Machine builders who equip aluminium fabricators need a drilling robot that they can order from a catalogue and set down beside a work table. Large frames are drilled by hand today, because gantry machines fill the hall. The product is a six-axis industrial robot arm on its own pedestal, delivered with a drilling spindle. The spindle must come off, so that the arm can also carry grippers. Stations may stand all round it. It works two shifts among chips and coolant mist, at 5 to 40 °C. Customers move the arm with an ordinary fork truck. The control cabinet stands apart.

| Need | Target or limit |
|---|---|
| Volume | 1,200 a year |
| Payload | 50 kg, centred 150 mm ahead of the tool face |
| Reach, vertical axis to wrist centre | 2,501 mm |
| Sweep about the vertical | full circle, no dead sector |
| Speed, loaded | three main axes at least 140°/s, wrist axes at least 200°/s |
| Repeatability | ±0.1 mm |
| Runaway at full speed, arm stretched, rated load | main axes halted by mechanical stops within 15°, without the brakes |
| Drilling | 12 mm holes in aluminium, ISO 40 tool holders |
| Tool face | ISO 9409-1-100-6-M8 |
| Mass | arm at most 650 kg; with pedestal and spindle 1,050 kg |
| Floor area of the pedestal | at most 800 × 800 mm |
| Height of the arm's foot above the floor | 600 to 800 mm |
| Floor anchors | M20, at most 30 kN tension each |
| Truck forks | 125 × 50 mm |
| Supplies | 400 V three-phase, air at 6 bar |

## Design

**What the stretched arm asks**

The worst pose is level and straight, with the load 2,660 mm from the shoulder. I estimate 100 kg for the link arm, 70 kg for the elbow and 35 kg for forearm and wrist. The shoulder then holds (50 × 2.66 + 100 × 0.65 + 70 × 1.29 + 35 × 1.99) × 9.81 = 3,500 N m before anything moves. The elbow holds about 910 N m. The wrist's tilt axis holds 50 × 9.81 × 0.335 = 164 N m, plus a little for the hand.

**One link beside the column**

The shoulder stands 175 out from the vertical axis. The link arm is 1,290 long and the forearm 1,035, set 50 above the elbow's axis: 175 + 1,290 + √(1,035² + 50²) = 2,501 mm. The link hangs on one side and bows outward, so that the folded forearm lies beside it.

A parallelogram could bring the elbow's drive down to the column. It would take 22 kg off the elbow, 280 N m at the shoulder, but it locks before the elbow has swung 180°. I want 288°, so the drive stays in the elbow.

A counterweight 500 mm behind the shoulder would need 358 kg to halve the static torque. That breaks the 650 kg limit. A larger shoulder drive does the job alone.

**Hollow joints, with the motors beside them**

The leads must pass through the joints, so a motor in line with its reducer is in the way. A1 to A4 therefore use hollow cycloidal reducers, each driven through a spur stage by a servo motor beside it. The reducers' own bearings carry the joints.

At 85% efficiency, the shoulder's 28 N m motor gives 28 × 187 × 0.85 = 4,450 N m; the reducer limits it to 4,400. The other ratings follow in the same way:

- A1: 2,460 N m. It lifts nothing; at twice that torque it brings an estimated 942 kg m² to speed in 0.6 s.
- A3: 1,580 N m against 910.
- A4: 230 N m against about 175, with the hand bent square.
- A5: 240 N m against about 175.
- A6: 150 N m, enough for 50 kg held 300 mm off its axis.

The A1 reducer also takes the tilting moment: 8.8 kN m from the shoulder's peak, 0.8 from the offset and 2.3 from the arm's pull when A1 and A2 both swing at full speed, 11.9 of its 12 kN m.

The gears are 42CrMo4, hobbed from tempered bar and then nitrided. Nitriding needs no quench, so the cut flanks keep their shape. Pinions slide onto keyed shafts, and nothing is pressed against a motor's bearings.

**A wrist without bevel gears**

Motors at the elbow could drive A5 and A6 through nested shafts. That would relieve the elbow by about 60 N m of its 1,580, and add bevel stages whose play shows at the drill. I put both motors in the wrist. A5's sits 190 mm from its axis, too far for one pair of gears, so a toothed belt drives it, tensioned by a sliding motor plate. A6's motor plugs straight into an 81 to 1 reducer.

**Iron near the foot, aluminium from the elbow on**

Base, column and link arm are ductile iron. At its peak torque the shoulder stresses the link's 10 mm walls to only some 22 MPa, so stiffness decides. The payload bends the iron link by about 0.5 mm at the tool; the same section in aluminium would give 1.2. From the elbow on, each kilogram costs most shoulder torque, so the housings there are A356-T6 with walls of about 8 mm.

These shapes are closed and hollow. At 1,200 a year, cored sand castings suit them: the patterns are affordable, and welding would put seams where the link is curved. They ask for draft, 4 mm of machining stock and room for core prints. Seats are bored H7 with a lead-in cone; a pilot and one flatted dowel locate each reducer. Plates are laser- or plasma-cut, and flanges turned.

**Stopping a runaway**

A full circle rules out a fixed A1 stop, because its own width would leave a dead sector. Instead a striker on the column pushes a slide along a T-slot in the base, until the slide meets the slot's end at about 182° either way.

At 180°/s A1 carries ½ × 942 × 3.14² = 4.65 kJ. Polyurethane at a generous 5 J/cm³ would need 930 cm³, 277 mm of a 58 × 58 slot that is 242 long. Aluminium tubes that fold take far less room. A 6063-T6 tube, 35 × 6 and 55 long, folds at about 145 kN and would take 5.2 kJ over 36 mm, but a more cautious folding formula gives it only 3.9. The tubes are therefore 70 long, and 66 mm of them stand free instead of 51: 3.9 × 66 / 51 = 5.0 kJ. The slot cannot grow between the foot bolts, so these 15 mm cost 4° of range each way.

Cups of the same alloy serve the shoulder and the elbow. The shoulder's takes 4.2 kJ against 3.9, by the cautious formula 3.3. An elbow cup 35 high would take 0.93 against 0.75, but in the same proportion only 0.93 × 3.3 / 4.2 = 0.73. It is 40 high, and takes 0.73 × 35 / 30 = 0.85 kJ. All of them bear the drives' normal peaks unharmed and are replaced after a crash. A5 meets polyurethane buffers.

**The pedestal**

Six S235 plates are welded into a 535 mm box, 700 high; its top is machined afterwards. When the shoulder brakes at its peak, the moment at the floor is 8.8 + 0.8 + 2.7 kN × 1.275 m = 13 kN m; A1 at full speed adds 4.0 kN at that height, which makes 18. For stiffness I take 15, since nothing is drilled at full speed. With 20 mm walls this tilts the box by 0.026 mrad, 0.07 mm at the tool. Ten-millimetre walls would nearly double that.

A shoulder crash, at an estimated 170 kN on a 188 mm lever, puts 32 kN m on the anchors. Four at the corners would see 36 kN each; eight see 24 at most.

**The spindle**

A 12 mm drill at 0.2 mm a turn in aluminium needs 700 × 0.2 × 12² / 8 = 2.5 N m. The bought 7.5 kW spindle is rated at 6. It hangs on two plates and two spacer bars, with a spigot in the standard flange. The set weighs about 35 kg and is part of the 50.

**Leads that twist but do not pull**

Leads rated for 360° a metre need 0.50 m for A1's 181°; they have about 0.7 m between the clamps in base and cowl. Each twisting length is held at both ends, so plugs see no twist. Socket blocks at elbow and wrist let those units come off. A box on the column reads the resolvers and keeps the zero positions. Spindle power, valve signals and air run in two outside hoses.

**Building and servicing it**

Column, A1 reducer and base are screwed together from below and bolted to the pedestal. The A2 drive, A1 motor and link arm follow. Elbow and wrist are built on the bench and hung on complete. A1 to A4 are then filled with oil; A5 and A6 are greased for life. Each axis has a gauge cartridge and a notch for zeroing.

**Check against the brief**

The changes named below are not yet in the model: it still has the shorter shoulder cups, the present reducers, base and column foot, and open hubs, column neck and stop slot.

- Volume: the processes are chosen for 1,200 a year.
- Payload: holding is met by calculation, with the shoulder's torque tightest at 3,500 of 4,400 N m. Fast moves are to be tested: at peak acceleration the A1 and A4 reducers reach their tilting limits, so the control must hold it down.
- Reach: met, 2,501 mm.
- Sweep: met, 362°.
- Speed: within the motors' top speed, at 180, 158 and 160°/s, then 230, 230 and 320; with the full load, to be tested.
- Repeatability: to be tested.
- Runaway: missed at the shoulder, whose cup takes only 3.3 of 3.9 kJ by the cautious formula. Its free 53 mm must become at least 53 × 3.9 / 3.3 = 63, and the arm then stops after some 13° instead of 11°. The rear cup's post also carries the hoses, so before release post, hose clamp and range must be laid out anew, and the cup's energy and stopping angle worked out again. A1 and the elbow are calculated at 10.1° and 8.7° by the same formula, to be tested once A1's estimated inertia, on which its 5.0 against 4.65 kJ rest, is worked out. A1's dog is struck 42 mm above its tubes' axis, which tips the slide, and at the stop only 36 mm of its foot lie under the T-slot's lips, where the 55 mm tubes would leave 51. That the lips hold has to be worked out and tested too.
- Drilling and tool holders: torque and taper met, 2.5 of 6 N m and ISO 40; how true the holes run is to be tested.
- Tool face: met, six M8 on a 100 mm circle round a 63 mm recess. Four screws free the spindle, six more its adapter.
- Mass: met on estimates, 560 and 915 kg.
- Floor area and height: met, 700 × 700 and 700 mm.
- Anchors: about 24 kN, from an estimated crash force; to be tested. An A1 crash also twists the pedestal with up to 240 kN × 0.244 m = 59 kN m, which loads them in shear, by about 22 kN at each corner; whether anchors and floor bear that is still to be calculated.
- Forks: met for size, the pockets are 170 × 70 inside; the folded pose in which the arm balances on them must be worked out.
- Supplies: met, motors and spindle take 400 V and the valves bear 8 bar; the cabinet's leads and the air plug in at the base.
- Chips and mist: seals and gasketed covers are fitted; to be tested. The link arm's hubs and the column's neck, where leads run, and the slot over A1's stop are still open: hubs and neck need covers and the slot a bellows, or chips can block the slide.
- Two shifts, 5 to 40 °C: not shown; the life of reducers and belt and the motors' heat at 40 °C need calculating.

Trade-offs I accept: with the outer hoses fitted, the control must keep A4 and A6 together within one turn. The spindle leaves 15 kg of payload. A crash loads the reducers' bearings beyond their ratings, so they must be inspected afterwards. They alone hold the arm up: a shoulder crash tilts A1's with 32 kN m where 12 are allowed, and an A1 crash tilts A2's with most of 59 where 6 are. Before release, that each reducer, those of the wrist included, survives this without letting the arm fall has to be worked out and then tested, or larger reducers must go in, A1's with a wider base and column foot, at the cost of mass.

design.py (build123d, millimetres) builds the pieces and their assembly, and ends with product, the parts list, where each made piece names the folder of its shop programs. Its other words: bodies: what moves as one, the first standing still; joins: how the copies of a body hold; joints: a tree, each at 0 in the pose drawn; stops: copies that meet at the end of a range; couples: gears, screws, belts and cables; followers: pushed along until they touch; cables: drawn only; order: each copy with the way it comes from, and how far; show: about six seconds of the product at work; stands: false if it is held, hung or bolted down; mounted: what a wall, door or bench holds; yearly: how many are made in a year; spec: the ratings, loads, sizes and flows of such a product; drives: what moves each axis; tools: tool points with their payload. Part 1 of 5:

FILE: design.py
"""Six-axis industrial arm, 50 kg at 2501 mm, on its pedestal, with a drilling spindle."""

import math
from collections import defaultdict, namedtuple
from functools import cache

from build123d import *


# ---------------------------------------------------------------- axes and pose
SHOULDER_OUT, SHOULDER_UP = 175, 575
LINK, ELBOW_UP, FORE, HAND = 1290, 50, 1035, 185
HEADING, LEAN, DIP = 145.3, 21.5, 7.3  # column from +x, link arm from upright, forearm below level
RANGES = {"A1": (-181, 181), "A2": (-175, 60), "A3": (-120, 168), "A4": (-180, 180), "A5": (-125, 125), "A6": (-350, 350)}
SPEEDS, EFFICIENCY = {"A1": 180, "A2": 158, "A3": 160, "A4": 230, "A5": 230, "A6": 320}, 0.85  # degrees a second; of a joint's gearing

# ---------------------------------------------------------------- shop standards
STOCK, PRINT, DRAFT = 4, 30, 1.5  # machining stock, length of core prints, draft angle
LEAD_IN, SLIP, RECESS, PILOT = 0.5, 0.08, 4, 12  # chamfer, play of a pilot, depth of carrier and case seats
SEAT_LEAD, SEAT_ANGLE = 1.2, 30  # the cone that leads a pilot and its O-ring into a seat
PIN = (6, 12)  # the dowel that clocks a joint; beside a pilot or a round dowel it is flatted, so that their distance may stray
EDGE_BREAK = 0.4  # on the cut edges that a hand meets
Thread = namedtuple("Thread", "pitch core clear head key")
METRIC = {3: Thread(0.5, 2.5, 3.4, 5.5, 2.5), 4: Thread(0.7, 3.3, 4.5, 7, 3), 5: Thread(0.8, 4.2, 5.5, 8.5, 4), 6: Thread(1, 5, 6.6, 10, 5),
          8: Thread(1.25, 6.8, 9, 13, 6), 10: Thread(1.5, 8.5, 11, 16, 8), 12: Thread(1.75, 10.2, 13.5, 18, 10),
          16: Thread(2, 14, 17.5, 24, 14), 20: Thread(2.5, 17.5, 22, 30, 17)}
HEX_HEADS = {8: (13, 5.3), 12: (18, 7.5), 16: (24, 10), 20: (30, 12.5)}  # ISO 4017: across flats, height
SMALL_WASHER = (8.4, 15, 1.6)  # ISO 7092
PLUG_M, GLAND_M, FINE_PITCH = 18, 16, 1.5

# ---------------------------------------------------------------- drives
# Cycloidal reducers: z runs from the carrier's output face toward the input
Ring = namedtuple("Ring", "pcd count m screw")
Reducer = namedtuple("Reducer", "ratio torque tilt kg out_d out front_d flange_d flange seat case pilot_d length tube")
REDUCERS = {
    "A1": Reducer(29, 3100, 12000, 62, 270, Ring(220, 16, 12, 40), 338, 386, 35, 57, Ring(360, 18, 10, 40), 316, 113, 70),
    "A2": Reducer(49, 4400, 6000, 40, 226, Ring(186, 16, 12, 40), 268, 316, 24, 46, Ring(292, 18, 10, 40), 264, 102, 45),
    "A3": Reducer(49, 1600, 2400, 13, 142, Ring(116, 12, 10, 35), 178, 216, 16, 34, Ring(196, 16, 8, 35), 172, 80, 35),
    "A4": Reducer(33, 490, 1700, 9, 120, Ring(96, 8, 8, 25), 160, 196, 14, 28, Ring(178, 12, 8, 30), 156, 66, 35),
    "A5": Reducer(43, 270, 680, 3.6, 96, Ring(78, 8, 8, 25), 116, 146, 14, 24, Ring(132, 12, 6, 25), 116, 50, 25),
    "A6": Reducer(81, 150, 400, 4.5, 84, Ring(44, 6, 8, 20), 103, 128, 14, 24, Ring(116, 12, 5, 20), 104, 80, 0),
}
LIP, RUN = 6, 0.45  # the carrier stands proud of the case; gap between a unit's turning parts
# The input flange takes the wheel. At 9 kN each and a friction of 0.12 its screws hold 270 N m on A2, whose peak is 214; the hardened dowel alone would bear that too
HUB_PROUD, HUB_PLAY, HUB_M, HUB_SCREWS = 7, 0.02, 5, 8
TAIL_STEP, TAIL_PLAY = 5.5, 2.5  # a side: from a case's pilot down to its tail, and from the tail to its machined bore
O_CORD, O_GROOVE, O_DEPTH = 2, 2.8, 1.6

# Servo motors: z runs from the flange face into the body, sockets toward +x. The torque is what a motor holds without end, the power its rating at 3000 rpm
Motor = namedtuple("Motor", "torque kw kg side length corner pilot pcd m foot screw shaft reach plugs")
MOTORS = {
    "A1": Motor(20, 4, 21, 155, 254, 200, 130, 165, 10, 14, 30, 32, 58, ("M23", "M17")),
    "A2": Motor(28, 5.5, 25, 155, 278, 200, 130, 165, 10, 14, 30, 32, 58, ("M23", "M17")),
    "A3": Motor(11, 2.8, 9, 110, 210, 140, 95, 115, 8, 10, 20, 19, 35, ("M23", "M12")),
    "Wrist": Motor(2.4, 0.75, 3.2, 80, 140, 102, 70, 90, 5, 8, 16, 19, 35, ("M15", "M12")),
}
TOP_RPM, TORQUE_AN_AMP, MOTOR_SPIGOT = 5000, 1.1, 5  # so wound, a motor induces 333 V of the inverter's 400 at its top speed
Plug = namedtuple("Plug", "thread d length duty")
PLUGS = {"M23": Plug(23, 28, 66, "power, 6 poles, 630 V 30 A"), "M15": Plug(15, 19, 38, "power, 6 poles, 630 V 14 A"),
         "M17": Plug(17, 22, 54, "signal, 12 poles, 60 V"), "M12": Plug(12, 15, 30, "signal, 8 poles, 30 V"),
         "M12 power": Plug(12, 16, 34, "M-coded, 6 poles, 630 V 8 A"), "M8": Plug(8, 11, 32, "signal, 8 poles, 30 V")}
KEYS = {32: (10, 3, 3.3), 19: (6, 2.5, 2.8)}  # DIN 6885: width, height above the shaft, keyway above the bore
SEALS = {70: (90, 10), 45: (62, 8), 35: (52, 7)}  # DIN 3760: outside, width
TUBE_LENGTHS = {"A1": 220, "A2": 223, "A3": 123, "A4": 109, "A5": 67}
TUBE_WALL, TUBE_FLANGE, TUBE_LEAD = 3, 4, (2, 5)  # the lead opens the seal's lip: radial, along
BUSH_WALL, BUSH_LENGTH = 1.5, 10  # covers a tube's far rim

# Leads, rated for a torsion of 360 degrees a metre each way: their diameters, and their lanes through each joint's tube
LEAD_D = {"A1 power": 12, "A2 power": 14, "arm power": 14, "data": 8, "arm signal": 10, "earth": 6, "spindle": 14, "valves": 7, "spindle signal": 7, "air": 10,
          "A3 power": 9, "A4 power": 6, "A5 power": 6, "A6 power": 6, "A1 signal": 7, "A2 signal": 7, "A3 signal": 5, "A4 signal": 5, "A5 signal": 5, "A6 signal": 5}
LANES = {"A1": {"A1 power": (0, -20), "A2 power": (13, -11), "arm power": (20, 5), "data": (-16, -16), "earth": (-6, -3), "spindle": (-13, 15), "valves": (1, 9), "air": (8, 21)},
         "A2": {"arm power": (-8, 1), "arm signal": (8, 1), "earth": (0, -12)}, "A3": {"arm power": (5.5, 0), "arm signal": (-7.7, 0)},
         "A4": {"A5 power": (-5, -5), "A6 power": (5, -5), "A5 signal": (-5, 5), "A6 signal": (5, 5)}, "A5": {"A6 power": (-1, 3.5), "A6 signal": (-1, -3.5)}}
LEAD_HOLE_D, GROMMET_SQUEEZE = 20, 0.8
HOSE_D, HOSE_LANES = 52, {"spindle": (9, 0), "valves": (-5, -9), "air": (-9, 5)}
GROMMETS = {**{axis: (REDUCERS[axis].tube - 2 * TUBE_WALL, 16, lanes) for axis, lanes in LANES.items()}, "Converter": (LEAD_HOLE_D, 10, {"data": (0, 0)}),
            "Hose": (HOSE_D + 1, 12, HOSE_LANES)}  # bore, length, lanes
# A lead slides and turns in grommets and guides, and twists between two clamps that grip its jacket, so that no plug takes twist or pull.
# Saddles hold leads that run along their seat: leads, height over the seat, play
GRIP, LOOSE = -0.2, 1
SADDLES = {"Column lead clamp": (("A1 power", "A2 power", "arm power", "earth"), 10, GRIP), "Link lead clamp": (("arm power", "arm signal"), 42, GRIP),
           "Link lead guide": (("arm power", "arm signal"), 42, LOOSE), "Wrist lead guide": (("A6 signal", "A6 power"), 5, LOOSE), "Hand lead clamp": (("A6 signal", "A6 power"), 5, GRIP)}
CLAMP_WIDTH, CLAMP_EAR, CLAMP_WEB = 14, 4, 2
# Split clamps and socket blocks take leads that run square to their seat: length and width of the body, span of the screws, lanes
Bar = namedtuple("Bar", "length width span lanes")
WRIST_LANES = {f"{axis} {kind}": (x, y) for axis, x in (("A5", 12), ("A6", -12)) for kind, y in (("power", 8), ("signal", -10))}
CLAMPS = {"Base lead clamp": Bar(142, 26, 168, {"earth": (-61, 0), "A1 power": (-46, 0), "A2 power": (-27, 0), "arm power": (-8, 0), "data": (10, 0), "valves": (24, 0), "spindle": (41, 0), "air": (59, 0)}),
          "Elbow lead clamp": Bar(90, 40, 112, {"arm power": (-2, 10), "arm signal": (3, -4)}), "Wrist lead clamp": Bar(48, 36, 76, WRIST_LANES)}
BLOCKS = {"Elbow socket block": Bar(90, 36, 112, {f"A{3 + k} {kind}": (22 * k - 33, y) for k in range(4) for kind, y in (("power", -8), ("signal", 10))}), "Wrist socket block": Bar(48, 36, 76, WRIST_LANES)}
BLOCK_DEPTH, STANDOFF_STUD = 16, 12
ELBOW_STANDOFFS, RETURN_STANDOFF, WRIST_STANDOFFS = (40, 120), 120, (20, 60)  # under clamp and block in the elbow; under the clamp ahead of A4; under block and clamp at the wrist

# Spur stages
Stage = namedtuple("Stage", "module pinion wheel width")
STAGES = {"A1": Stage(2, 28, 140, 22), "A2": Stage(2, 28, 107, 22), "A3": Stage(1.5, 26, 90, 16), "A4": Stage(1.5, 26, 90, 16)}
# The backlash comes off each gear. A mesh takes 0.19 of radial error, where pilots, housing, shaft play and run-out add up to 0.17; on A1 it is 0.09 in all at full reach
BACKLASH, WHEEL_GAP, WHEEL_WEB = 0.07, HUB_PROUD - RECESS, 6
Pinion = namedtuple("Pinion", "stage bore hub length face")
INPUT_SHAFT, PINION = Pinion(STAGES["A1"], 32, 48, 106, 24), Pinion(STAGES["A3"], 19, 32, 28, 18)  # each end runs 2 clear, of the reducer's case and of the motor's spigot
PINION_GAP, SHAFT_PLAY, SET_SCREW = MOTOR_SPIGOT + 2, 0.02, (5, 6)  # the shaft's shoulder from the motor's flange; the shaft's play in its hub's ground bore; thread and length

# A5 is driven dry, by a toothed belt HTD 610-5M-15 that pulls 250 N at the peak
BELT_PITCH, BELT_TEETH, BELT_WIDTH, BELT_BACK, BELT_LAND = 5, 122, 15, 1.17, 0.57  # back and land lie so far from the pitch line
STAGES["A5"] = Stage(BELT_PITCH / math.pi, 24, 66, 16)
GROOVE_D, GROOVE_DEPTH, TAKE_UP = 3.05, 2.16, 2  # the motor slides so far each way to tension the belt
PULLEY_R = [STAGES["A5"].module * teeth / 2 for teeth in STAGES["A5"][1:3]]
BELT_RUNS = BELT_PITCH * BELT_TEETH - math.pi * sum(PULLEY_R)
BELT_SPAN = (BELT_RUNS + math.sqrt(BELT_RUNS**2 - 8 * (PULLEY_R[1] - PULLEY_R[0]) ** 2)) / 4

# ---------------------------------------------------------------- stops and mastering
OVERRUN = 1.5  # degrees past its range at which an axis meets its buffer
BUFFERS = {"A2": (40, 58, 5), "A3": (30, 40, 5), "A5": (20, 15, 6)}  # diameter, height, thread. A5's are polyurethane; rated torque squeezes them by a quarter at most
# Those of A2 and A3 are crush cups. Each bears its drive's peak and the arm's weight unharmed. In a crash it folds and is then replaced.
# A3's stops the stretched arm and its rated load from full speed within 9 degrees; A2's is still too short to be sure of that
CUP_WALLS, CUP_FLOOR, CUP_SCREW = {"A2": 5, "A3": 3}, 5, 12  # the floor sits in a recess, which takes the side load; length of the screw through it
CUP_PLAY, CUP_LAND, CUP_LUG = 0.5, 11, 14  # so much wider than a cup are its recess and, for its folds, the faced land and the cast lug
# At these angles each cartridge's pin, pressed in by the gauge, drops into the notch on the other link
MASTERING = {"A1": 0, "A2": -90, "A3": 110, "A4": 0, "A5": 0, "A6": 0}
GAUGE_LUG, GAUGE_STOCK, GAUGE_REACH, NOTCH_DEPTH = 12, 2, 17, 2  # the lug's thickness under and over its seat; from that seat to the notch's land

# ---------------------------------------------------------------- pedestal and base
PEDESTAL, PEDESTAL_WALL, PEDESTAL_TOP, PEDESTAL_SKIM = 535, 20, 28, 2
PEDESTAL_H, PEDESTAL_VENT, FLOOR_PLATE, FLOOR_T, FLOOR_HOLE, ANCHOR_AT, ANCHOR_HOLE = 700, 120, 700, 20, 380, 312, 24
BELL = [(-STOCK, 241, 115), (26, 238, 116), (62, 224, 134), (102, 200, 162), (142, 185, 174), (188, 179, 175)]  # z, half width, corner radius
BELL_INSIDE = [(218, -STOCK), (214, 30), (204, 62), (181, 102), (166, 138), (150, 154)]
A1_Z, DECK, DECK_HOLE = 180, 22, 124
FOOT_T, FOOT_BOLT, FOOT_POCKET, FOOT_POCKET_D = 36, (205, 159), 200, 130
BOX_HALF, BOX_WALL, BOX_FRONT, BOX_TOP, BOX_BACK, BOX_SLANT = 140, 18, 198, 238, 357, 8
BOX_SHOULDER = [(149, -134), (162, -144), (206, -128), (206, -78), (187, -78), (166, -113)]
SHEET, LID_T = 3, 8
STOP_BOSS = (-192, 172, 70, (116, 143))  # takes an optional stop that shortens A1's range: x, top, diameter, heights of its screws
# A1 turns more than once round, so its stop trails: the column's striker pushes the dog of a slide along a T-slot under the box's lid
# At 182 degrees one of the slide's two crush tubes meets the slot's end. It bears the drive's peak unharmed; in a crash it folds, for which the slot leaves room,
# and stops the stretched arm and its rated load from full speed within 11 degrees. The slide is then replaced.
SLOT_X, SLOT, T_SLOT, SLIDE_PLAY = 250, (58, 242, 58), (82, 14), 0.4  # width, length, depth; width and height of the undercut; play of the foot in it
SLOT_FLOOR, SLOT_WALL = BOX_TOP - SLOT[2], 20
SLIDE_FOOT, SLIDE_POST = (T_SLOT[0] - SLIDE_PLAY, 60, T_SLOT[1] - SLIDE_PLAY), (SLOT[0] - 1, 36, SLOT[2] - 1)  # width, length, top
DOG, DOG_TOP = [(16, 11), (-28, 6), (-28, -6), (16, -11)], 85  # its flanks lean as the striker's do halfway through a crash; the fork pockets pass over it
COLLAR, COLLAR_TOP = [(16, 18), (-28, 18), (-28, -18), (16, -18)], 72  # carries the dog up through the lid
CRUSH_TUBE, CRUSH_SEAT, CRUSH_Z = (35, 6, 70), (35.2, 4), 38  # diameter, wall, length; diameter and depth of its seat; height of its axis
SLIDE_TRAVEL = (SLOT[1] - SLIDE_POST[1]) // 2 - CRUSH_TUBE[2] + CRUSH_SEAT[1]
DRAIN_R, DRAIN_D = 88, 12  # A1's oil leaves through the reducer's carrier and the deck

# ---------------------------------------------------------------- column
A2_Y, A2_MOTOR_ANGLE, A2_STOP_Y = -112, 43, -118
STOP_POST = (-11, -93, 512, 60, 50)  # carries A2's rear buffer: x, y, top, length, width
A2_PAD_X, FRONT_LUG = 188, 106  # where the link arm's lug meets those buffers, along the arm; length of the lug under the front one
STRIKER, STRIKER_Z = [(167, 51), (219, 24), (266, 12)], (254, 298)  # x and half width; underside and top
IRON_WALL, A1_SEAL_Z = 14, 379
FOOT_OUTLINE = [(193, 231), (193, 272), (180, 278), (176, 315), (162, 355), (128, 386), (80, 396)]
FOOT_INSIDE = [(154, 325), (144, 350), (118, 368), (80, 372), (58, A1_SEAL_Z - STOCK)]  # a thick dome carries the neck and the stop post
NECK = [(300, -36, 144, -72, 112), (400, -33, 188, -62, 106), (480, -27, 262, -56, 101), (575, -18, 310, -50, 96)]  # z, x0, x1, y0, y1
POCKET = (180, 80, 5, 296)  # fork pocket: width, height, wall, length
POCKET_X, POCKET_Y, POCKET_TOP, POCKET_BOLT_X, POCKET_BOLT_Z = -10, 220, 390, 55, 288
POCKET_PLATE = (8, 268, 358)  # thickness, lower and upper edge
LUG_WEB = [(80, 338, 26, 92), (164, 336, 22, 82), (206, 304, 18, 16)]  # y, z, width, height
POCKET_RELIEF, PLATE_RELIEF = (56, 30, 68), (18, 44)  # the corners that the link arm passes as its buffer folds: across, along, deep; along, deep
RDC, RDC_WALL, RDC_FLOOR, RDC_LEAN = (130, 124, 62), 4, 4, 17  # converter box
COWL_AT, COWL, COWL_WALL = (52, 112, 472), (130, 156), 6  # the cowl under it, where the motors' leads leave the column
NECK_WINDOW = (36, 439, 56, 70)  # x, z, width, height
BOARD, BOARD_HOLES, BOARD_Z = (96, 100, 1.6), (86, 90), 16
RESOLVER_SOCKETS = [(x, y) for y in (43, 14) for x in (28, 0, -28)]  # A1 to A6

# ---------------------------------------------------------------- link arm
A3_Y, LINK_WALL, LINK_EDGE = -192, 10, 20
LINK_HUBS = (134, 95)
LINK_OUTER = [(-134, -152), (0, -212), (140, -264), (300, -291), (600, -304), (900, -302), (1120, -288), (1290, -262), (1388, -236)]
LINK_INNER = [(-134, -113), (0, -113), (140, -120), (300, -143), (600, -166), (900, -181), (1120, -188), (1290, -193), (1388, -193)]
LINK_HALF = [(0, 134), (140, 118), (300, 106), (600, 95), (900, 87), (1120, 86), (1290, 95)]
HUB_POCKETS, HUB_FLOORS = (222, 150), (22, 20)
CLAMP_PADS = [(225, -286), (1100, -296)]  # x, y of the hose clamps' seats
LOAD_BOSSES, LOAD_BOSS_Y = [(x, z) for x in (550, 675) for z in (-58, 58)], -312
StopLug = namedtuple("StopLug", "x y top notch")  # the centre of its two faces, the lug's top y, the x of the notch in it
STOP_LUGS, LUG_LENGTH, LUG_HALF = {"A2": StopLug(192, -96, -68, 180), "A3": StopLug(1150, -164, -140, 1140)}, 56, 22
LUG_BACKING_Y = -150  # the core reaches no further, so that the inner wall thickens under the A2 lug and on to the hub
LINK_PIPS = [(130, -121, 87), (1275, -205, 95)]  # small cast bosses, on the inner face and on top of the A3 hub

# ---------------------------------------------------------------- arm housing
ALU_WALL, A4_X, A3_STOP_Y = 8, 296, -184
A3_MOTOR_ANGLE, A4_MOTOR_ANGLE = -20, 12
ELBOW_FACETS = [((0, -40, 146), (-0.04, 0.1, 1)), ((0, -42, -120), (-0.03, 0.03, -1)), ((0, -42, -120), (-0.03, -0.2, -1)), ((-112, -40, 0), (-1, 0.085, 0)), ((-90, 215, 42), (-1, 0.22, 0.4)),
                ((-90, 215, -71), (-0.31, 0.2, -1)), ((46, 225, 0), (-0.05, 1, 0)), ((-90, 218, 42), (0.05, 1, 0.3)), ((166, 220, 0), (1, 0.5, 0)),
                ((236, -42, 0), (1, 0.03, 0)), ((236, -42, 0), (1, -0.2, 0)), ((150, -42, -120), (1, 0.05, -1.1)), ((150, -42, -120), (1, -0.2, -1.1)), ((0, -118, 0), (0, -1, 0)), ((-112, -48, 0), (-1, -0.2, 0)),
                ((0, -53, 141), (-0.04, -1.2, 1)), ((150, -118, 0), (0.5, -1, 0))]  # a point and the normal of each
ELBOW_EDGE, PARTING_AT, PARTING_ANGLE = 14, (-112, -42), 60
COVER_SCREWS = [(-14, -98), (-14, -24), (-14, 50), (-24, 122), (-92, -108), (-162, -106), (-232, -105), (-85, 122), (-215, 114), (-295, -84), (-295, -20)]
SIDE_Y, SIDE_EAR, SIDE_SCREWS = 178, 9, [(62, 105), (158, 88), (180, 10), (162, -96), (70, -112)]  # the side cover's joint; x, -z

# ---------------------------------------------------------------- forearm and wrist
FORE_X, WRIST_X, RING_D, RING_T, SPIGOT = 310, 735, 196, 14, (146, 5)
FOREARM = [(80.5, 330), (80.5, 430), (77, 560), (76, 660), (80, 720)]  # radius, x
WRIST_D, WRIST_PCD, WRIST_BORE, SCREW_POCKET = 160, 134, 100, (140, 70, 12)  # pocket: length, width, floor under its screws
SCREW_LEAN, SCREW_ROW = 10, [(-16, 0), (0, 0), (16, 0)]  # screws and pocket floors lean outward, so that a straight driver clears the forearm
CHEEK_R, CHEEK_IN, CHEEK_OUT, CHEEK_BACK, CHEEK_RIM = 82, 70, 122, 788, 18
SCOOP_X, SCOOP_R, SCOOP_SWING = 899, 55, 131  # its edges are relieved for that swing of the hand
A5_PAD = (104, 67)  # where the hand meets its buffers: along it, from its axis
A5_Y, GEAR_FLOOR, MOTOR_FLOOR = 62, 108, 97
MOTOR_PLATE, PLATE_SCREWS, SPACER = (84, 124, 8), (60, 104), 30
WRIST_COVER = [(-STOCK, -0.3, -0.3), (10, 1, 1), (24, 15, 12), (35, 29, 34)]  # height, inset at the sides, inset at the back
WRIST_COVER_INSIDE = [(-STOCK - 2, 17, 13), (21, 21, 18), (30, 33, 38)]
A6_X, TILT_BACK, TILT_R, TILT_BARREL, TILT_SIDE = 160, -96, 65, 72, -80
TOOL_FLANGE = (125, 100, 63, 6)  # ISO 9409-1-100-6-M8: outside, screw circle, H7 recess, its depth

# ---------------------------------------------------------------- tool and dress pack
TOOL_PLATE, TOOL_DROP, TOOL_BAR = (150, 260, 15), 32, (20, 240, 65)
TOOL_SPIGOT = (5, 40, 12, 0.04, 22)  # ISO 9409-1, 63 h7: its height; its shank's diameter, length and interference; its bore
SPINDLE_SIDE, SPINDLE_BODY, SPINDLE_CAP, SPINDLE_NOSE = 140, (-146, 186), 72, (92, 105)
CHUCK, DRILL = (78, 80), (12, 240)
CLAMP_UP, CLAMP_SPAN = 42, 96
CUFF = [(HOSE_D + 8, -30, 0), *[(HOSE_D + 16, u, u + 6) for u in (-30, -18, -6)]]  # its sleeve and three ribs: diameter, from, to
VALVE_AT, VALVE_BRACKET = (96, 50, -124), (90, 45, 112, 130, 4)  # width, upper flange, drop, shelf, thickness

# ---------------------------------------------------------------- planes of the joints
X, Y, Z = Vector(1, 0, 0), Vector(0, 1, 0), Vector(0, 0, 1)
LOW = (Align.CENTER, Align.CENTER, Align.MIN)


def sin(angle):
    return math.sin(math.radians(angle))


def cos(angle):
    return math.cos(math.radians(angle))


def tan(angle):
    return math.tan(math.radians(angle))


def on(plane, x=0, y=0, z=0):
    """The plane, shifted in its own axes."""
    return Plane(plane.from_local_coords((x, y, z)), plane.x_dir, plane.z_dir)


def back(plane, z=0):
    """The plane at height z, looking the other way."""
    return Plane(plane.from_local_coords((0, 0, z)), plane.x_dir, -plane.z_dir)


def circle(pcd, count, start=None):
    start = 180 / count if start is None else start
    return [(pcd / 2 * cos(start + 360 * k / count), pcd / 2 * sin(start + 360 * k / count)) for k in range(count)]


def corners(dx, dy):
    return [(dx / 2, dy / 2), (-dx / 2, dy / 2), (-dx / 2, -dy / 2), (dx / 2, -dy / 2)]


def pair(span):
    return [(-span / 2, 0), (span / 2, 0)]


def hub_d(reducer):
    return reducer.tube + 30


def tube_screws(reducer):
    return circle(reducer.tube + 13, 3, 0)


def pin_at(ring):
    return [(ring.pcd / 2, 0)]


def hub_screws(reducer):
    return circle(hub_d(reducer) - 12, HUB_SCREWS)


def hub_pin(reducer):
    return circle(hub_d(reducer) - 12, 1, 0)


def clamp_lanes(name):
    """A saddle's length between its ears, and where each lead lies along it."""
    leads = SADDLES[name][0]
    widths = [LEAD_D[lead] + CLAMP_WEB for lead in leads]
    return sum(widths) + CLAMP_WEB, {lead: sum(widths[:k]) + (widths[k] - sum(widths)) / 2 for k, lead in enumerate(leads)}


def clamp_screws(name):
    return pair(clamp_lanes(name)[0] + 12)


def motor_plane(axis, pinion, sockets):
    """Where the motor of a hollow joint seats, with its pinion centred on the wheel."""
    stage = STAGES[axis]
    height = REDUCERS[axis].length + WHEEL_GAP + (stage.width - pinion.face) / 2 + pinion.length + PINION_GAP
    return Plane(GEAR[axis].from_local_coords((stage.module * (stage.pinion + stage.wheel) / 2, 0, height)), sockets, GEAR[axis].z_dir)


# Each reducer's plane in the piece that holds its case (x toward the motor), and in the piece on its carrier
GEAR = {"A1": Plane((0, 0, A1_Z), -X, Z),
        "A2": Plane((SHOULDER_OUT, A2_Y, SHOULDER_UP), (-cos(A2_MOTOR_ANGLE), 0, sin(A2_MOTOR_ANGLE)), Y),
        "A3": Plane((0, A3_Y, 0), (cos(A3_MOTOR_ANGLE), 0, sin(A3_MOTOR_ANGLE)), Y),
        "A4": Plane((A4_X, 0, ELBOW_UP), (0, cos(A4_MOTOR_ANGLE), sin(A4_MOTOR_ANGLE)), -X),
        "A5": Plane((FORE, A5_Y, 0), -X, Y),
        "A6": Plane((A6_X, 0, 0), Y, -X)}
OUTPUT = {"A1": Plane((0, 0, A1_Z), X, Z), "A2": Plane((0, A2_Y, 0), X, Y), "A3": Plane((LINK, A3_Y, 0), X, Y),
          "A4": Plane((A4_X, 0, 0), Y, -X), "A5": Plane((0, A5_Y, 0), X, Y), "A6": Plane((A6_X, 0, 0), Y, -X)}
A5_MOTOR_X = FORE - BELT_SPAN
MOTOR = {"A1": motor_plane("A1", INPUT_SHAFT, Y), "A2": motor_plane("A2", INPUT_SHAFT, -X), "A3": motor_plane("A3", PINION, -X),
         "A4": motor_plane("A4", PINION, Y), "A5": Plane((A5_MOTOR_X, MOTOR_FLOOR, 0), -X, -Y), "A6": Plane((A6_X - REDUCERS["A6"].length, 0, 0), -Y, -X)}
BOX_FACE = Plane((BOX_BACK - BOX_TOP / 2 * tan(BOX_SLANT), 0, BOX_TOP / 2), Y, (cos(BOX_SLANT), 0, sin(BOX_SLANT)))
BOX_LID_LENGTH = 130
BOX_LID = Plane((BOX_FRONT + BOX_LID_LENGTH / 2, 0, BOX_TOP), X, Z)
BOX_LID_SCREWS, BOX_FACE_SCREWS = corners(80, 2 * BOX_HALF - BOX_WALL - 6), [(u, v) for v in (-95, -10, 75) for u, _ in pair(2 * BOX_HALF - BOX_WALL - 4)]
COWL_SEAT, COWL_SCREWS = Plane(COWL_AT, -X, Y), corners(COWL[0] - 22, COWL[1] - 22)
COWL_TOP, RDC_SCREWS = Plane((0, -34, 44), X, (0, sin(RDC_LEAN), cos(RDC_LEAN))), pair(56)
RDC_SEAT, LEAD_HOLE = Plane(COWL_SEAT.location * COWL_TOP.location), (0, -14)
PARTING = Plane((*PARTING_AT, 0), (-cos(PARTING_ANGLE), -sin(PARTING_ANGLE), 0), (-sin(PARTING_ANGLE), cos(PARTING_ANGLE), 0))
COLUMN_CLAMP = Plane((STOP_POST[0] - STOP_POST[3] / 2, -98, 454), Z, -X)
COVER_END = Plane((-4, 0, 0), z_dir=(1, 0, 0.1))  # blunts the elbow cover's edge
SIDE_FACE, ARM_CLAMP = Plane((0, SIDE_Y, 0), X, Y), Plane((160, PARTING_AT[1], 157), X, Z)
VALVE_SEAT, BRACKET_SCREWS = Plane(VALVE_AT, Y, -Z), pair(60)
# Seats of the split clamps and their standoffs: behind the connector plate, astride A3's tube, ahead of A4, and where the wrist parts from the forearm
BASE_CLAMP, WRIST_SEAT = on(BOX_FACE, 0, 4, -128), Plane((WRIST_X + 6, 0, 0), Z, -X)
JUNCTION_SEAT, RETURN_SEAT = Plane((-8, -66, 0), Z, Y), Plane((-64, -66, 8), -Z, Y)
BASE_BOSSES, ELBOW_BOSSES, WRIST_BOSSES = [pair(clamp.span) for clamp in CLAMPS.values()]
ARM_BOSSES = [(JUNCTION_SEAT, ELBOW_BOSSES), (RETURN_SEAT, WRIST_BOSSES)]
GUARD_SEAT = Plane((945, GEAR_FLOOR, 0), -Z, Y)
GUARD_T, GUARD_POSTS = 1.5, [*clamp_screws("Wrist lead guide"), (0, 40)]
COWL_CLAMP = Plane((82, COWL_AT[1], 446), Z, Y)
HUB_CLAMPS = [Plane((55, A2_Y - HUB_FLOORS[0], 0), Z, -Y), Plane((LINK - 39, A3_Y - HUB_FLOORS[1], 0), Z, -Y)]
CHEEK = Plane((FORE, CHEEK_OUT, 0), X, Y)
CHEEK_SCREWS = [(-240, -42), (-240, 42)] + [(x, v) for x in (-215, -160, -105, -50) for v in (-73, 73)] + [(73 * cos(a), 73 * sin(a)) for a in (-90, -54, -18, 18, 54, 90)]
# Each row of wrist screws crosses the joint here; z looks toward the heads, y outward
WRIST_ROWS = [Plane(X * WRIST_X + out * WRIST_PCD / 2, X.cross(out), out * sin(SCREW_LEAN) - X * cos(SCREW_LEAN)) for out in (Vector(0, *p) for p in circle(2, 4))]
WRIST_DOWELS = circle(WRIST_PCD, 1, 0) + circle(WRIST_PCD, 1, 185)  # not opposite, so that the wrist fits one way
TILT_CAP, TILT_CAP_D, TILT_OPENING = Plane((0, TILT_SIDE, 0), X, -Y), 122, 98
TILT_CAP_SCREWS = circle(110, 4)
CAP_BOSS = (46, 14)  # inside the cap, for the A6 leads' clamp: diameter, height
CAP_CLAMP = Plane((0, 0, -CAP_BOSS[1]), Y, -Z)


def pocket_plane(side):
    return Plane((POCKET_X, side * POCKET_Y, POCKET_BOLT_Z), X * -side, Y * side)


def clamp_plane(x, y):
    return Plane((x, y, 0), Z, -Y)


def in_housing(axis, angle, plane):
    """A plane of the link on a reducer's carrier, seen from the link that holds its case, with the axis at that angle."""
    frames = {"A1": Rot(0, 0, -180 - angle), "A2": Pos(SHOULDER_OUT, 0, SHOULDER_UP) * Rot(0, angle, 0), "A3": Rot(0, -angle, 0) * Pos(-LINK, 0, 0),
              "A4": Pos(0, 0, ELBOW_UP) * Rot(angle, 0, 0), "A5": Pos(FORE, 0, 0) * Rot(0, angle, 0), "A6": Rot(angle, 0, 0)}
    return Plane(frames[axis] * plane.location)


def at_stops(axis, planes, lift):
    """The planes that lead toward the low and the high end of the range, lifted along their z, as they lie in the housing when the buffer touches."""
    return [in_housing(axis, end + over, on(plane, z=lift)) for end, over, plane in zip(RANGES[axis], (-OVERRUN, OVERRUN), planes)]


LUG_TOPS = {axis: Plane((lug.x, lug.top, 0), X, Y) for axis, lug in STOP_LUGS.items()}
A5_PADS = [Plane((A5_PAD[0], 0, side * A5_PAD[1]), X, Z * side) for side in (1, -1)]
A2_PADS = [Plane((A2_PAD_X, STOP_POST[1], side * LUG_HALF), X, Z * side) for side in (1, -1)]
LUG_FACES = {axis: [Plane((lug.x, lug.y, side * LUG_HALF), X, Z * side) for side in (1, -1)] for axis, lug in STOP_LUGS.items()}
# The buffers of A2 and A5 stand in the housings; those of A3 ride on the link arm's lug
BUFFER_SEATS = {axis: [back(seat) for seat in at_stops(axis, pads, BUFFERS[axis][1])] for axis, pads in (("A2", A2_PADS), ("A5", A5_PADS))}
BUFFER_SEATS["A3"] = [on(face, z=-CUP_FLOOR) for face in LUG_FACES["A3"]]
A3_STOP_FACES = [back(face) for face in at_stops("A3", BUFFER_SEATS["A3"], BUFFERS["A3"][1])]

# The notches run along x of their planes. A1's lies on the column and its cartridge on the base; the other cartridges sit in the housings
NOTCH = {**{axis: Plane((lug.notch, lug.top, 0), out, Y) for (axis, lug), out in zip(STOP_LUGS.items(), (X, -X))}, "A4": Plane((A4_X + 5, 0, RING_D / 2), X, Z),
         "A5": Plane((96, TILT_R + 2.5, 0), X, Y), "A6": Plane((A6_X + 10, -TOOL_FLANGE[0] / 2, 0), X, -Y)}
GAUGE = {axis: in_housing(axis, MASTERING[axis], on(land, z=GAUGE_REACH)) for axis, land in NOTCH.items()}
A1_GAUGE_ANGLE, A1_GAUGE_R, A1_GAUGE_Z, A1_GAUGE_TOP = -38, 213, 244, 252
GAUGE["A1"] = Plane((0, 0, A1_GAUGE_Z), Z, (cos(A1_GAUGE_ANGLE), sin(A1_GAUGE_ANGLE), 0)).offset(A1_GAUGE_R)
NOTCH["A1"] = in_housing("A1", MASTERING["A1"], on(GAUGE["A1"], z=-GAUGE_REACH))


# ---------------------------------------------------------------- machined features
# Each lies on a plane whose z looks out of the metal. "rough" is the opening that the blank already has, "lift" the stock above the plane.
Seat = namedtuple("Seat", "name plane d depth rough lift fit", defaults=(0, 0, STOCK, False))
CORNER, WIDE_CORNER = 11, 32  # inside radii that the end mill and the long-arbor cutter leave
Flat = namedtuple("Flat", "name plane w h depth lift corner", defaults=(0, STOCK, CORNER))
Holes = namedtuple("Holes", "name plane at d depth tap ream", defaults=(None, 0))
Tap = namedtuple("Tap", "d pitch depth")
Grooves = namedtuple("Grooves", "name plane at length depth d", defaults=(0,))  # along x: slots of the width d, or without it vees of 90 degrees that run out
Undercut = namedtuple("Undercut", "name plane w h height corner")  # a T-slot, up from its floor


def tapped(name, plane, at, m, reach):
    thread = METRIC[m]
    return Holes(name, plane, at, thread.core, reach + 5 * thread.pitch, Tap(m, thread.pitch, reach + 2 * thread.pitch))


def drilled(name, plane, at, m, depth):
    return Holes(name, plane, at, METRIC[m].clear, depth)


def reamed(name, plane, at, d, depth):
    return Holes(name, plane, at, d - (0.2 if d <= 13 else 0.25), depth + 2, None, d)


def pinned(name, plane, at):
    return reamed(name, plane, at, PIN[0], PIN[1] / 2 + 1)


def case_holes(axis):
    r = REDUCERS[axis]
    face = back(GEAR[axis], r.seat)
    return [tapped(f"{axis} case screws", face, circle(*r.case[:2]), r.case.m, r.case.screw - r.seat + r.flange), pinned(f"{axis} case pin", face, pin_at(r.case))]


def case_seat(axis, lift=STOCK):
    """The relief keeps a shifted core off the tail, all along it; where the bore is wider as cast, it need not clean up."""
    r = REDUCERS[axis]
    face = back(GEAR[axis], r.seat)
    rough = r.pilot_d - 2 * STOCK
    return [Seat(f"{axis} flange face", face, r.flange_d + 8, rough=rough, lift=lift), Seat(f"{axis} case seat", face, r.pilot_d, PILOT + 1, rough, 0, True),
            Seat(f"{axis} tail relief", face, r.pilot_d - 2 * (TAIL_STEP - TAIL_PLAY), r.length - r.seat + 1, rough, 0), *case_holes(axis)]


def carrier_seat(axis, face_d, floor, floor_d, hole):
    r = REDUCERS[axis]
    face = on(OUTPUT[axis], z=RECESS)
    return [Seat(f"{axis} hub face", face, face_d, rough=hole), Seat(f"{axis} carrier seat", face, r.out_d, RECESS, hole, 0, True),
            drilled(f"{axis} carrier screws", OUTPUT[axis], circle(*r.out[:2]), r.out.m, floor + STOCK), pinned(f"{axis} carrier pin", OUTPUT[axis], pin_at(r.out)),
            Seat(f"{axis} screw face", back(OUTPUT[axis], -floor), floor_d, rough=hole)]


def motor_seat(axis, motor, rough, deep=False):
    face, side = MOTOR[axis], motor.side + 12
    return [Flat(f"{axis} motor face", face, side, side, corner=WIDE_CORNER if deep else CORNER), Seat(f"{axis} motor pilot", face, motor.pilot, MOTOR_SPIGOT + 1, rough, 0, True),
            tapped(f"{axis} motor screws", face, circle(motor.pcd, 4), motor.m, motor.screw - motor.foot)]


def seal_seat(axis, rim=11):
    tube = REDUCERS[axis].tube
    outside, width = SEALS[tube]
    return [Seat(f"{axis} seal face", SEAL[axis], outside + 2 * rim, rough=tube + 8), Seat(f"{axis} seal seat", SEAL[axis], outside, width + 1, tube + 8, 0, True)]


def oil_port(plane, depth, lift=STOCK):
    return [Seat("oil port face", plane, 34, lift=lift), Holes("oil thread", plane, [(0, 0)], PLUG_M - FINE_PITCH, depth, Tap(PLUG_M, FINE_PITCH, 18))]


def gauge_port(axis, face=18):
    thread, through = METRIC[8], GAUGE_LUG + 4
    return [Seat(f"{axis} gauge face", GAUGE[axis], face, lift=3), Holes(f"{axis} gauge thread", GAUGE[axis], [(0, 0)], thread.core, through, Tap(8, thread.pitch, through))]


def notch(axis, plane, length=32):
    return Grooves(f"{axis} notch", plane, [(0, 0)], length, NOTCH_DEPTH)


def notched_land(axis):
    return [Seat(f"{axis} notch land", NOTCH[axis], 22, lift=3), notch(axis, NOTCH[axis], 16)]


def stud_length(axis):
    return 2 * BUFFERS[axis][2] - 6


def buffer_stud(axis, seat):
    return tapped(f"{axis} buffer stud", seat, [(0, 0)], BUFFERS[axis][2], stud_length(axis))


def cup_seats(axis, lift):
    d, _, m = BUFFERS[axis]
    return [cut for seat in BUFFER_SEATS[axis]
            for cut in (Seat(f"{axis} buffer recess", seat, d + CUP_PLAY, lift=CUP_FLOOR + lift), tapped(f"{axis} buffer screw", seat, [(0, 0)], m, CUP_SCREW - CUP_FLOOR))]


CASE_DEPTH = {axis: GEAR[axis].to_local_coords(MOTOR[axis].origin).Z for axis in GEAR}
SEAL = {"A1": Plane((0, 0, A1_SEAL_Z), X, -Z), "A2": on(GEAR["A2"], z=CASE_DEPTH["A2"]), **{axis: back(GEAR[axis], CASE_DEPTH[axis] - 10) for axis in ("A3", "A4")}}
BASE_PORT = (Plane((0, 187, A1_Z - DECK / 2), X, Y), 24)  # A1's drain
# A1's level and filler, A2's filler, and A2's drain at the floor of the hollow neck
COLUMN_PORTS = [(Plane((-124, 132, 326), X, Y), 56), (Plane((-198, -76, 372), X, -Y), 62),
                (Plane((SHOULDER_OUT + 85, 100, SHOULDER_UP + 45), X, Y), 26), (Plane((142, 106, 404), X, Y), 36)]
# These open into the gear chambers, behind the reducers: drain and filler of A3; drain, filler and level hole of A4
# A4 takes 0.15 l with the forearm level, when oil stands in its level hole. A3 takes 0.3 l through its drain with the forearm upright, when the filler is its vent and level hole.
A3_OIL_Y, A4_OIL_X = -101, 218
ARM_DRAINS = [(Plane((0, A3_OIL_Y, -128), X, -Z), 52), (Plane((A4_OIL_X, 0, -72), X, -Z), 54)]
ARM_FILLERS = [(Plane((0, A3_OIL_Y, 109), X, Z), 33), (Plane((A4_OIL_X, 34, 144), X, Z), 38), (Plane((A4_OIL_X, -94, ELBOW_UP), X, -Y), 26)]
ARM_PORTS = ARM_DRAINS + ARM_FILLERS
FOOT_BOLTS = corners(2 * FOOT_BOLT[0], 2 * FOOT_BOLT[1]) + corners(2 * FOOT_BOLT[1], 2 * FOOT_BOLT[0])
FOOT_DOWELS = [(-170, -170), (170, 170)]
STOP_SEATS = [Plane((STOP_BOSS[0] - STOP_BOSS[2] / 2 + 2, 0, z), Y, -X) for z in STOP_BOSS[3]]

BASE_CUTS = [
    Flat("underside", back(on(Plane.XY, 60)), 640, 520),
    *carrier_seat("A1", 372, DECK, 262, DECK_HOLE),
    *[Seat("washer seat", on(Plane.XY, x, y, FOOT_T), 42, lift=2) for x, y in FOOT_BOLTS],
    drilled("foot bolts", back(Plane.XY), FOOT_BOLTS, 20, FOOT_T + 3),
    reamed("dowels", back(Plane.XY), [(x, -y) for x, y in FOOT_DOWELS], 12, 16),
    Flat("lid face", BOX_LID, 160, 310), tapped("lid screws", BOX_LID, BOX_LID_SCREWS, 6, 12),
    Flat("connector face", BOX_FACE, 310, 270), tapped("connector plate screws", BOX_FACE, BOX_FACE_SCREWS, 6, 9),
    Flat("stop slot", on(Plane.XY, SLOT_X, 0, BOX_TOP), *SLOT, 0), Flat("slide entry", on(Plane.XY, SLOT_X, 0, BOX_TOP), T_SLOT[0], SLIDE_FOOT[1] + 2, SLOT[2], 0),
    Undercut("T-slot", on(Plane.XY, SLOT_X, 0, SLOT_FLOOR), T_SLOT[0], SLOT[1] + 18, T_SLOT[1], 25),
    *[Seat("lead clamp boss", on(BASE_CLAMP, x, y), 30) for x, y in BASE_BOSSES], tapped("lead clamp screws", BASE_CLAMP, BASE_BOSSES, 5, 8),
    *oil_port(*BASE_PORT, 6), Holes("oil way", BASE_PORT[0], [(0, 0)], DRAIN_D, BASE_PORT[0].origin.Y - DRAIN_R + DRAIN_D / 2), Holes("drain", OUTPUT["A1"], [(0, DRAIN_R)], DRAIN_D - 2, DECK / 2),
    *[cut for seat in STOP_SEATS for cut in (Seat("range stop face", seat, 28, lift=6), tapped("range stop screw", seat, [(0, 0)], 12, 20))],
    *gauge_port("A1")]

COLUMN_CUTS = [
    *case_seat("A1", 6), *seal_seat("A1"), *motor_seat("A1", MOTORS["A1"], 90),
    *case_seat("A2"), *motor_seat("A2", MOTORS["A2"], 72), *seal_seat("A2"),
    *[cut for side in (1, -1) for cut in (Flat("fork pocket lugs", pocket_plane(side), 180, 64), tapped("fork pocket bolts", pocket_plane(side), pair(2 * POCKET_BOLT_X), 16, 27))],
    *[cut for port in COLUMN_PORTS for cut in oil_port(*port)], *gauge_port("A2"), *notched_land("A1"), *cup_seats("A2", 2),
    tapped("hose clamp screws", COLUMN_CLAMP, pair(CLAMP_SPAN), 6, 8), tapped("lead clamp screws", COWL_CLAMP, clamp_screws("Column lead clamp"), 5, 8),
    Flat("cowl pad", COWL_SEAT, COWL[0] + 10, COWL[1] + 6), tapped("cowl screws", COWL_SEAT, COWL_SCREWS, 5, 10)]
LINK_CUTS = [
    *carrier_seat("A2", 276, HUB_FLOORS[0], HUB_POCKETS[0] - 2, 84), *carrier_seat("A3", 200, HUB_FLOORS[1], HUB_POCKETS[1] - 2, 68),
    *[cut for pad in CLAMP_PADS for cut in (Flat("clamp pad", clamp_plane(*pad), 140, 56), tapped("clamp screws", clamp_plane(*pad), pair(CLAMP_SPAN), 6, 8))],
    *[Seat("load boss", Plane((x, LOAD_BOSS_Y, z), X, -Y), 36) for x, z in LOAD_BOSSES],
    tapped("load boss threads", Plane((0, LOAD_BOSS_Y, 0), X, -Y), LOAD_BOSSES, 8, 6),
    *[tapped("lead clamp screws", seat, clamp_screws("Link lead clamp"), 5, 8) for seat in HUB_CLAMPS],
    *[cut for axis, top in LUG_TOPS.items() for cut in (Flat(f"{axis} notch land", top, LUG_LENGTH + 12, 2 * LUG_HALF + 22), notch(axis, top, LUG_LENGTH + 8))],
    *[Seat(f"{axis} stop face", face, BUFFERS[axis][0] + CUP_LAND) for axis, faces in LUG_FACES.items() for face in faces], *cup_seats("A3", 0)]
ARM_CUTS = [
    *case_seat("A3"), *motor_seat("A3", MOTORS["A3"], MOTORS["A3"].pilot - 5, True), *seal_seat("A3", 5),
    *case_seat("A4"), *motor_seat("A4", MOTORS["Wrist"], MOTORS["Wrist"].pilot - 5, True), *seal_seat("A4"),
    Flat("cover face", on(PARTING, -175, 10), 400, 300), tapped("cover screws", PARTING, COVER_SCREWS[:-2], 6, 10),
    Flat("side face", on(SIDE_FACE, 100), 200, 290), tapped("side screws", SIDE_FACE, SIDE_SCREWS, 5, 10),
    Flat("clamp pad", ARM_CLAMP, 140, 56), tapped("clamp screws", ARM_CLAMP, pair(CLAMP_SPAN), 6, 8),
    Flat("valve pad", VALVE_SEAT, 110, 60), tapped("valve bracket screws", VALVE_SEAT, BRACKET_SCREWS, 6, 8),
    *[cut for seat, places in ARM_BOSSES for cut in (*[Seat("standoff boss", on(seat, x, y), 22) for x, y in places], tapped("standoff threads", seat, places, 5, STANDOFF_STUD))],
    *[cut for port in ARM_PORTS for cut in oil_port(*port)], *gauge_port("A3", 28), *gauge_port("A4")]
COVER_SEAT, ELBOW_SEAT = 6, 4  # metal under the screw heads
COWL_CUTS = [Flat("joint face", back(Plane.XY), 150, 180), drilled("screws", back(Plane.XY), COWL_SCREWS, 5, COVER_SEAT + 1), Holes("counterbores", on(Plane.XY, z=60), COWL_SCREWS, 10, 60 - COVER_SEAT),
             Flat("box seat", on(COWL_TOP, y=34), 150, 190), tapped("box screws", COWL_TOP, RDC_SCREWS, 6, 8), Holes("lead hole", COWL_TOP, [LEAD_HOLE], LEAD_HOLE_D, 20)]
ELBOW_COVER_CUTS = [
    Flat("joint face", back(on(Plane.XY, -175, 10)), 400, 300),
    drilled("screws", back(Plane.XY), [(u, -v) for u, v in COVER_SCREWS], 6, ELBOW_SEAT + 1),
    Holes("counterbores", on(Plane.XY, z=120), COVER_SCREWS, 12, 120 - ELBOW_SEAT)]
SIDE_COVER_CUTS = [
    Flat("joint face", back(on(SIDE_FACE, 100)), 200, 290), drilled("screws", back(SIDE_FACE), [(u, -v) for u, v in SIDE_SCREWS], 5, COVER_SEAT + 1),
    Holes("counterbores", on(SIDE_FACE, z=56), SIDE_SCREWS, 10, 56 - COVER_SEAT),
    Flat("end face", on(PARTING, -282), 80, 290), tapped("elbow cover screws", PARTING, COVER_SCREWS[-2:], 6, 10)]
FORE_ROOT, FORE_END = Plane((FORE_X, 0, 0), Y, -X), Plane((WRIST_X, 0, 0), Y, X)
ROOT_SCREWS = circle(*REDUCERS["A4"].case[:2])
FOREARM_CUTS = [
    Seat("root face", FORE_ROOT, RING_D + 8, rough=SPIGOT[0] - 2 * STOCK), Seat("root seat", FORE_ROOT, SPIGOT[0], SPIGOT[1] + 1, SPIGOT[0] - 2 * STOCK, 0, True),
    drilled("root screws", FORE_ROOT, ROOT_SCREWS, 8, RING_T + STOCK), pinned("root pin", FORE_ROOT, pin_at(REDUCERS["A4"].case)),
    Seat("wrist face", FORE_END, WRIST_D + 8, rough=WRIST_BORE), reamed("dowels", FORE_END, WRIST_DOWELS, 8, 9),
    *[Flat("screw pocket", Plane(on(row, 0, -SCREW_POCKET[2], RING_T + SCREW_POCKET[0] / 2).origin, row.z_dir, row.y_dir), *SCREW_POCKET[:2], 0, 24) for row in WRIST_ROWS],
    *[drilled("wrist screws", on(row, z=RING_T), SCREW_ROW, 8, RING_T + 2) for row in WRIST_ROWS]]
WRIST_ROOT = back(FORE_END)
A5_FACE = back(GEAR["A5"], REDUCERS["A5"].seat)
PLATE_SEAT = Plane((A5_MOTOR_X, MOTOR_FLOOR, 0), X, Y)
WRIST_CUTS = [
    Seat("forearm face", WRIST_ROOT, WRIST_D + 16, rough=WRIST_BORE), *[tapped("forearm screws", on(row, z=1), SCREW_ROW, 8, 20.5) for row in WRIST_ROWS],
    reamed("dowels", WRIST_ROOT, [(u, -v) for u, v in WRIST_DOWELS], 8, 8),
    Seat("A5 flange recess", back(GEAR["A5"], CHEEK_IN - A5_Y), REDUCERS["A5"].flange_d + 2, A5_Y + REDUCERS["A5"].seat - CHEEK_IN, 108),
    Seat("A5 case seat", A5_FACE, REDUCERS["A5"].pilot_d, 27, 108, 0, True), *case_holes("A5"),
    Flat("cover face", on(CHEEK, -85), 380, 200), tapped("cover screws", CHEEK, CHEEK_SCREWS, 5, 10),
    *[Seat("guard post seat", on(GUARD_SEAT, x, y), 14) for x, y in GUARD_POSTS], tapped("guard posts", GUARD_SEAT, GUARD_POSTS, 5, 10),
    *[Seat("lead clamp boss", on(WRIST_SEAT, x, y), 22) for x, y in WRIST_BOSSES], tapped("standoff threads", WRIST_SEAT, WRIST_BOSSES, 5, STANDOFF_STUD - CLAMP_EAR),
    Flat("motor plate seat", PLATE_SEAT, MOTOR_PLATE[0] + 2 * TAKE_UP, MOTOR_PLATE[1] + SLIDE_PLAY, 0, 13), tapped("motor plate screws", PLATE_SEAT, corners(*PLATE_SCREWS), 5, 11),
    *[tapped("dress pack thread", Plane((786, 104, side * 43), z_dir=(-3, 2, side)).offset(2), [(0, 0)], 6, 7) for side in (1, -1)],
    *gauge_port("A5"), *[buffer_stud("A5", seat) for seat in BUFFER_SEATS["A5"]]]
WRIST_COVER_CUTS = [
    Flat("joint face", back(on(Plane.XY, -85)), 380, 200), drilled("screws", back(Plane.XY), CHEEK_SCREWS, 5, COVER_SEAT + 1),
    Holes("counterbores", on(Plane.XY, z=28), CHEEK_SCREWS, 10, 28 - COVER_SEAT)]
TILT_CUTS = [
    Seat("A6 flange face", back(GEAR["A6"], REDUCERS["A6"].seat), 133, rough=96), Seat("A6 case seat", back(GEAR["A6"], REDUCERS["A6"].seat), REDUCERS["A6"].pilot_d, 32, 96, 0, True),
    *case_holes("A6"), *carrier_seat("A5", 150, 12, TILT_OPENING - 2, 56),
    Seat("cap face", TILT_CAP, 150, rough=TILT_OPENING), tapped("cap screws", TILT_CAP, TILT_CAP_SCREWS, 4, 7), *gauge_port("A6"), *notched_land("A5"),
    tapped("dress pack thread", Plane((120, 0, 0), X, (0, sin(30), cos(30))).offset(TILT_R), [(0, 0)], 5, 4)]
RDC_LID_SCREWS = corners(RDC[0] - 15, RDC[1] - 15)
RDC_GLANDS = [Plane((x, RDC[1] / 2, 42), X, Y) for x in (-34, -6, 22)]
RDC_CUTS = [
    Flat("back", back(Plane.XY), 150, 150), drilled("fixing screws", back(Plane.XY), RDC_SCREWS, 6, RDC_FLOOR + 2),
    Flat("rim", on(Plane.XY, z=RDC[2]), 150, 150), tapped("lid screws", on(Plane.XY, z=RDC[2]), RDC_LID_SCREWS, 4, 7),
    *[Seat("screw seat", on(Plane.XY, x, y, RDC_FLOOR), 22, lift=2) for x, y in RDC_SCREWS],
    *[Seat("board post", on(Plane.XY, x, y, BOARD_Z), 12, lift=2) for x, y in corners(*BOARD_HOLES)],
    tapped("board screws", on(Plane.XY, z=BOARD_Z), corners(*BOARD_HOLES), 3, 6.5),
    Holes("lead hole", back(Plane.XY), [(LEAD_HOLE[0], -LEAD_HOLE[1])], LEAD_HOLE_D, RDC_FLOOR + 2),
    Flat("gland face", on(RDC_GLANDS[0], 34), 108, 30), Holes("glands", on(RDC_GLANDS[0], 34), [(g.origin.X, 0) for g in RDC_GLANDS], GLAND_M - FINE_PITCH, 12, Tap(GLAND_M, FINE_PITCH, 9))]
TOP_PLATE_CUTS = [tapped("foot bolts", Plane.XY, FOOT_BOLTS, 20, PEDESTAL_TOP), reamed("dowels", Plane.XY, FOOT_DOWELS, 12, 15)]
POCKET_CUTS = [Flat("relief", Plane((POCKET[0] / 2, POCKET[1] / 2, POCKET[3] / 2), X, Y), 2 * POCKET_RELIEF[0], 2 * POCKET_RELIEF[1], POCKET_RELIEF[2], 0)]
SLIDE_CUTS = [Seat("tube seat", Plane((0, side * SLIDE_POST[1] / 2, CRUSH_Z), X, Y * side), *CRUSH_SEAT, lift=0) for side in (1, -1)]
BAR_SPAN, BAR_PITCH = TOOL_PLATE[0] - TOOL_BAR[0], 210
BAR_SCREWS, SPINDLE_SCREWS = corners(BAR_SPAN, BAR_PITCH), corners(60, 180)
BAR_PIN_AT, SPINDLE_PINS = 92, [(0, -60), (0, 60)]
BAR_PINS = [(x, BAR_PIN_AT) for x, _ in pair(BAR_SPAN)]
FLANGE_SCREWS, FLANGE_DOWEL = circle(TOOL_FLANGE[1], 6), [(TOOL_FLANGE[1] / 2, 0)]
ADAPTER_FACE = on(Plane.XY, z=TOOL_PLATE[2])
ADAPTER_CUTS = [drilled("flange screws", on(ADAPTER_FACE, y=TOOL_DROP), FLANGE_SCREWS, 8, TOOL_PLATE[2]), reamed("dowel", on(ADAPTER_FACE, y=TOOL_DROP), FLANGE_DOWEL, 8, TOOL_PLATE[2]),
                drilled("bar screws", ADAPTER_FACE, BAR_SCREWS, 8, TOOL_PLATE[2]), drilled("spare holes", ADAPTER_FACE, [(x, v) for x in (-39, -13, 13, 39) for v, _ in pair(BAR_PITCH)], 10, TOOL_PLATE[2]),
                Seat("spigot seat", on(ADAPTER_FACE, y=TOOL_DROP), TOOL_SPIGOT[1], TOOL_PLATE[2] + 0.5, TOOL_SPIGOT[1] - 4, 0, True), reamed("bar pins", ADAPTER_FACE, BAR_PINS, PIN[0], TOOL_PLATE[2])]
SPINDLE_PLATE_CUTS = [drilled("bar and spindle screws", ADAPTER_FACE, BAR_SCREWS + SPINDLE_SCREWS, 8, TOOL_PLATE[2]), reamed("bar and spindle pins", ADAPTER_FACE, BAR_PINS + SPINDLE_PINS, PIN[0], TOOL_PLATE[2])]
BAR_WAIST = (168, 12)  # the bars are recessed between their ends: length, thickness left
BAR_SIDE, BAR_FAR_SIDE = [Plane((side * BAR_WAIST[1] / 2, 0, TOOL_BAR[2] / 2), Y, X * side) for side in (-1, 1)]
BAR_CUTS = [*[tapped("plate screws", face, [(0, v) for v, _ in pair(BAR_PITCH)], 8, 15) for face in (on(Plane.XY, z=TOOL_BAR[2]), back(Plane.XY))],
            *[reamed("plate pin", face, [(0, 0)], PIN[0], PIN[1] / 2) for face in (on(Plane.XY, 0, BAR_PIN_AT, TOOL_BAR[2]), back(on(Plane.XY, 0, BAR_PIN_AT)))],
            *[Flat("recess", side, BAR_WAIST[0], TOOL_BAR[2] + 2 * CORNER + 2, lift=(TOOL_BAR[0] - BAR_WAIST[1]) / 2) for side in (BAR_SIDE, BAR_FAR_SIDE)],
            tapped("clamp screws", BAR_SIDE, [(CLAMP_SPAN / 4 * k, 0) for k in (-3, -1, 1, 3)], 6, BAR_WAIST[1] + 1)]
PLATE_FACE, CABLE_NOTCH = on(Plane.XY, z=MOTOR_PLATE[2]), (0, 51)
MOTOR_PLATE_CUTS = [Seat("motor pilot", PLATE_FACE, MOTORS["Wrist"].pilot, MOTOR_PLATE[2] + 0.5, 66, 0, True),
                    tapped("motor screws", PLATE_FACE, circle(MOTORS["Wrist"].pcd, 4), 5, MOTOR_PLATE[2]), Grooves("tensioning slots", PLATE_FACE, corners(*PLATE_SCREWS), 2 * TAKE_UP, MOTOR_PLATE[2] + 0.5, 6)]
FORE_FLANGE_T, TOOL_FLANGE_T = FORE_X - A4_X, HAND - A6_X
FORE_FLANGE_CUTS = [drilled("carrier screws", on(Plane.XY, z=FORE_FLANGE_T), circle(*REDUCERS["A4"].out[:2]), 8, FORE_FLANGE_T),
                    tapped("forearm screws", on(Plane.XY, z=FORE_FLANGE_T), ROOT_SCREWS, 8, FORE_FLANGE_T + RECESS),
                    reamed("carrier pin", on(Plane.XY, z=FORE_FLANGE_T), pin_at(REDUCERS["A4"].out), PIN[0], FORE_FLANGE_T),
                    reamed("forearm pin", on(Plane.XY, z=FORE_FLANGE_T), pin_at(REDUCERS["A4"].case), PIN[0], PIN[1] / 2),
                    notch("A4", Plane(back(OUTPUT["A4"]).location.inverse() * NOTCH["A4"].location))]
FLANGE_FACE = on(Plane.XY, z=TOOL_FLANGE_T)
TOOL_FLANGE_CUTS = [drilled("carrier screws", on(FLANGE_FACE, z=-TOOL_FLANGE[3]), circle(*REDUCERS["A6"].out[:2]), 8, 19),
                    Holes("counterbores", on(FLANGE_FACE, z=-TOOL_FLANGE[3]), circle(*REDUCERS["A6"].out[:2]), 15, 9),
                    tapped("tool screws", FLANGE_FACE, FLANGE_SCREWS, 8, 12), reamed("dowel", FLANGE_FACE, FLANGE_DOWEL, 8, 8),
                    pinned("carrier pin", back(Plane.XY), pin_at(REDUCERS["A6"].out)), notch("A6", Plane(back(OUTPUT["A6"]).location.inverse() * NOTCH["A6"].location))]


def wheel_cuts(axis):
    web, reducer = on(Plane.XY, z=RECESS + WHEEL_WEB), REDUCERS[axis]
    return [drilled("hub screws", web, hub_screws(reducer), HUB_M, WHEEL_WEB), reamed("hub dowel", web, hub_pin(reducer), PIN[0], WHEEL_WEB + 0.5)]


def tube_cuts(axis):
    return [drilled("flange screws", back(Plane.XY, -TUBE_FLANGE), tube_screws(REDUCERS[axis]), 4, TUBE_FLANGE)]
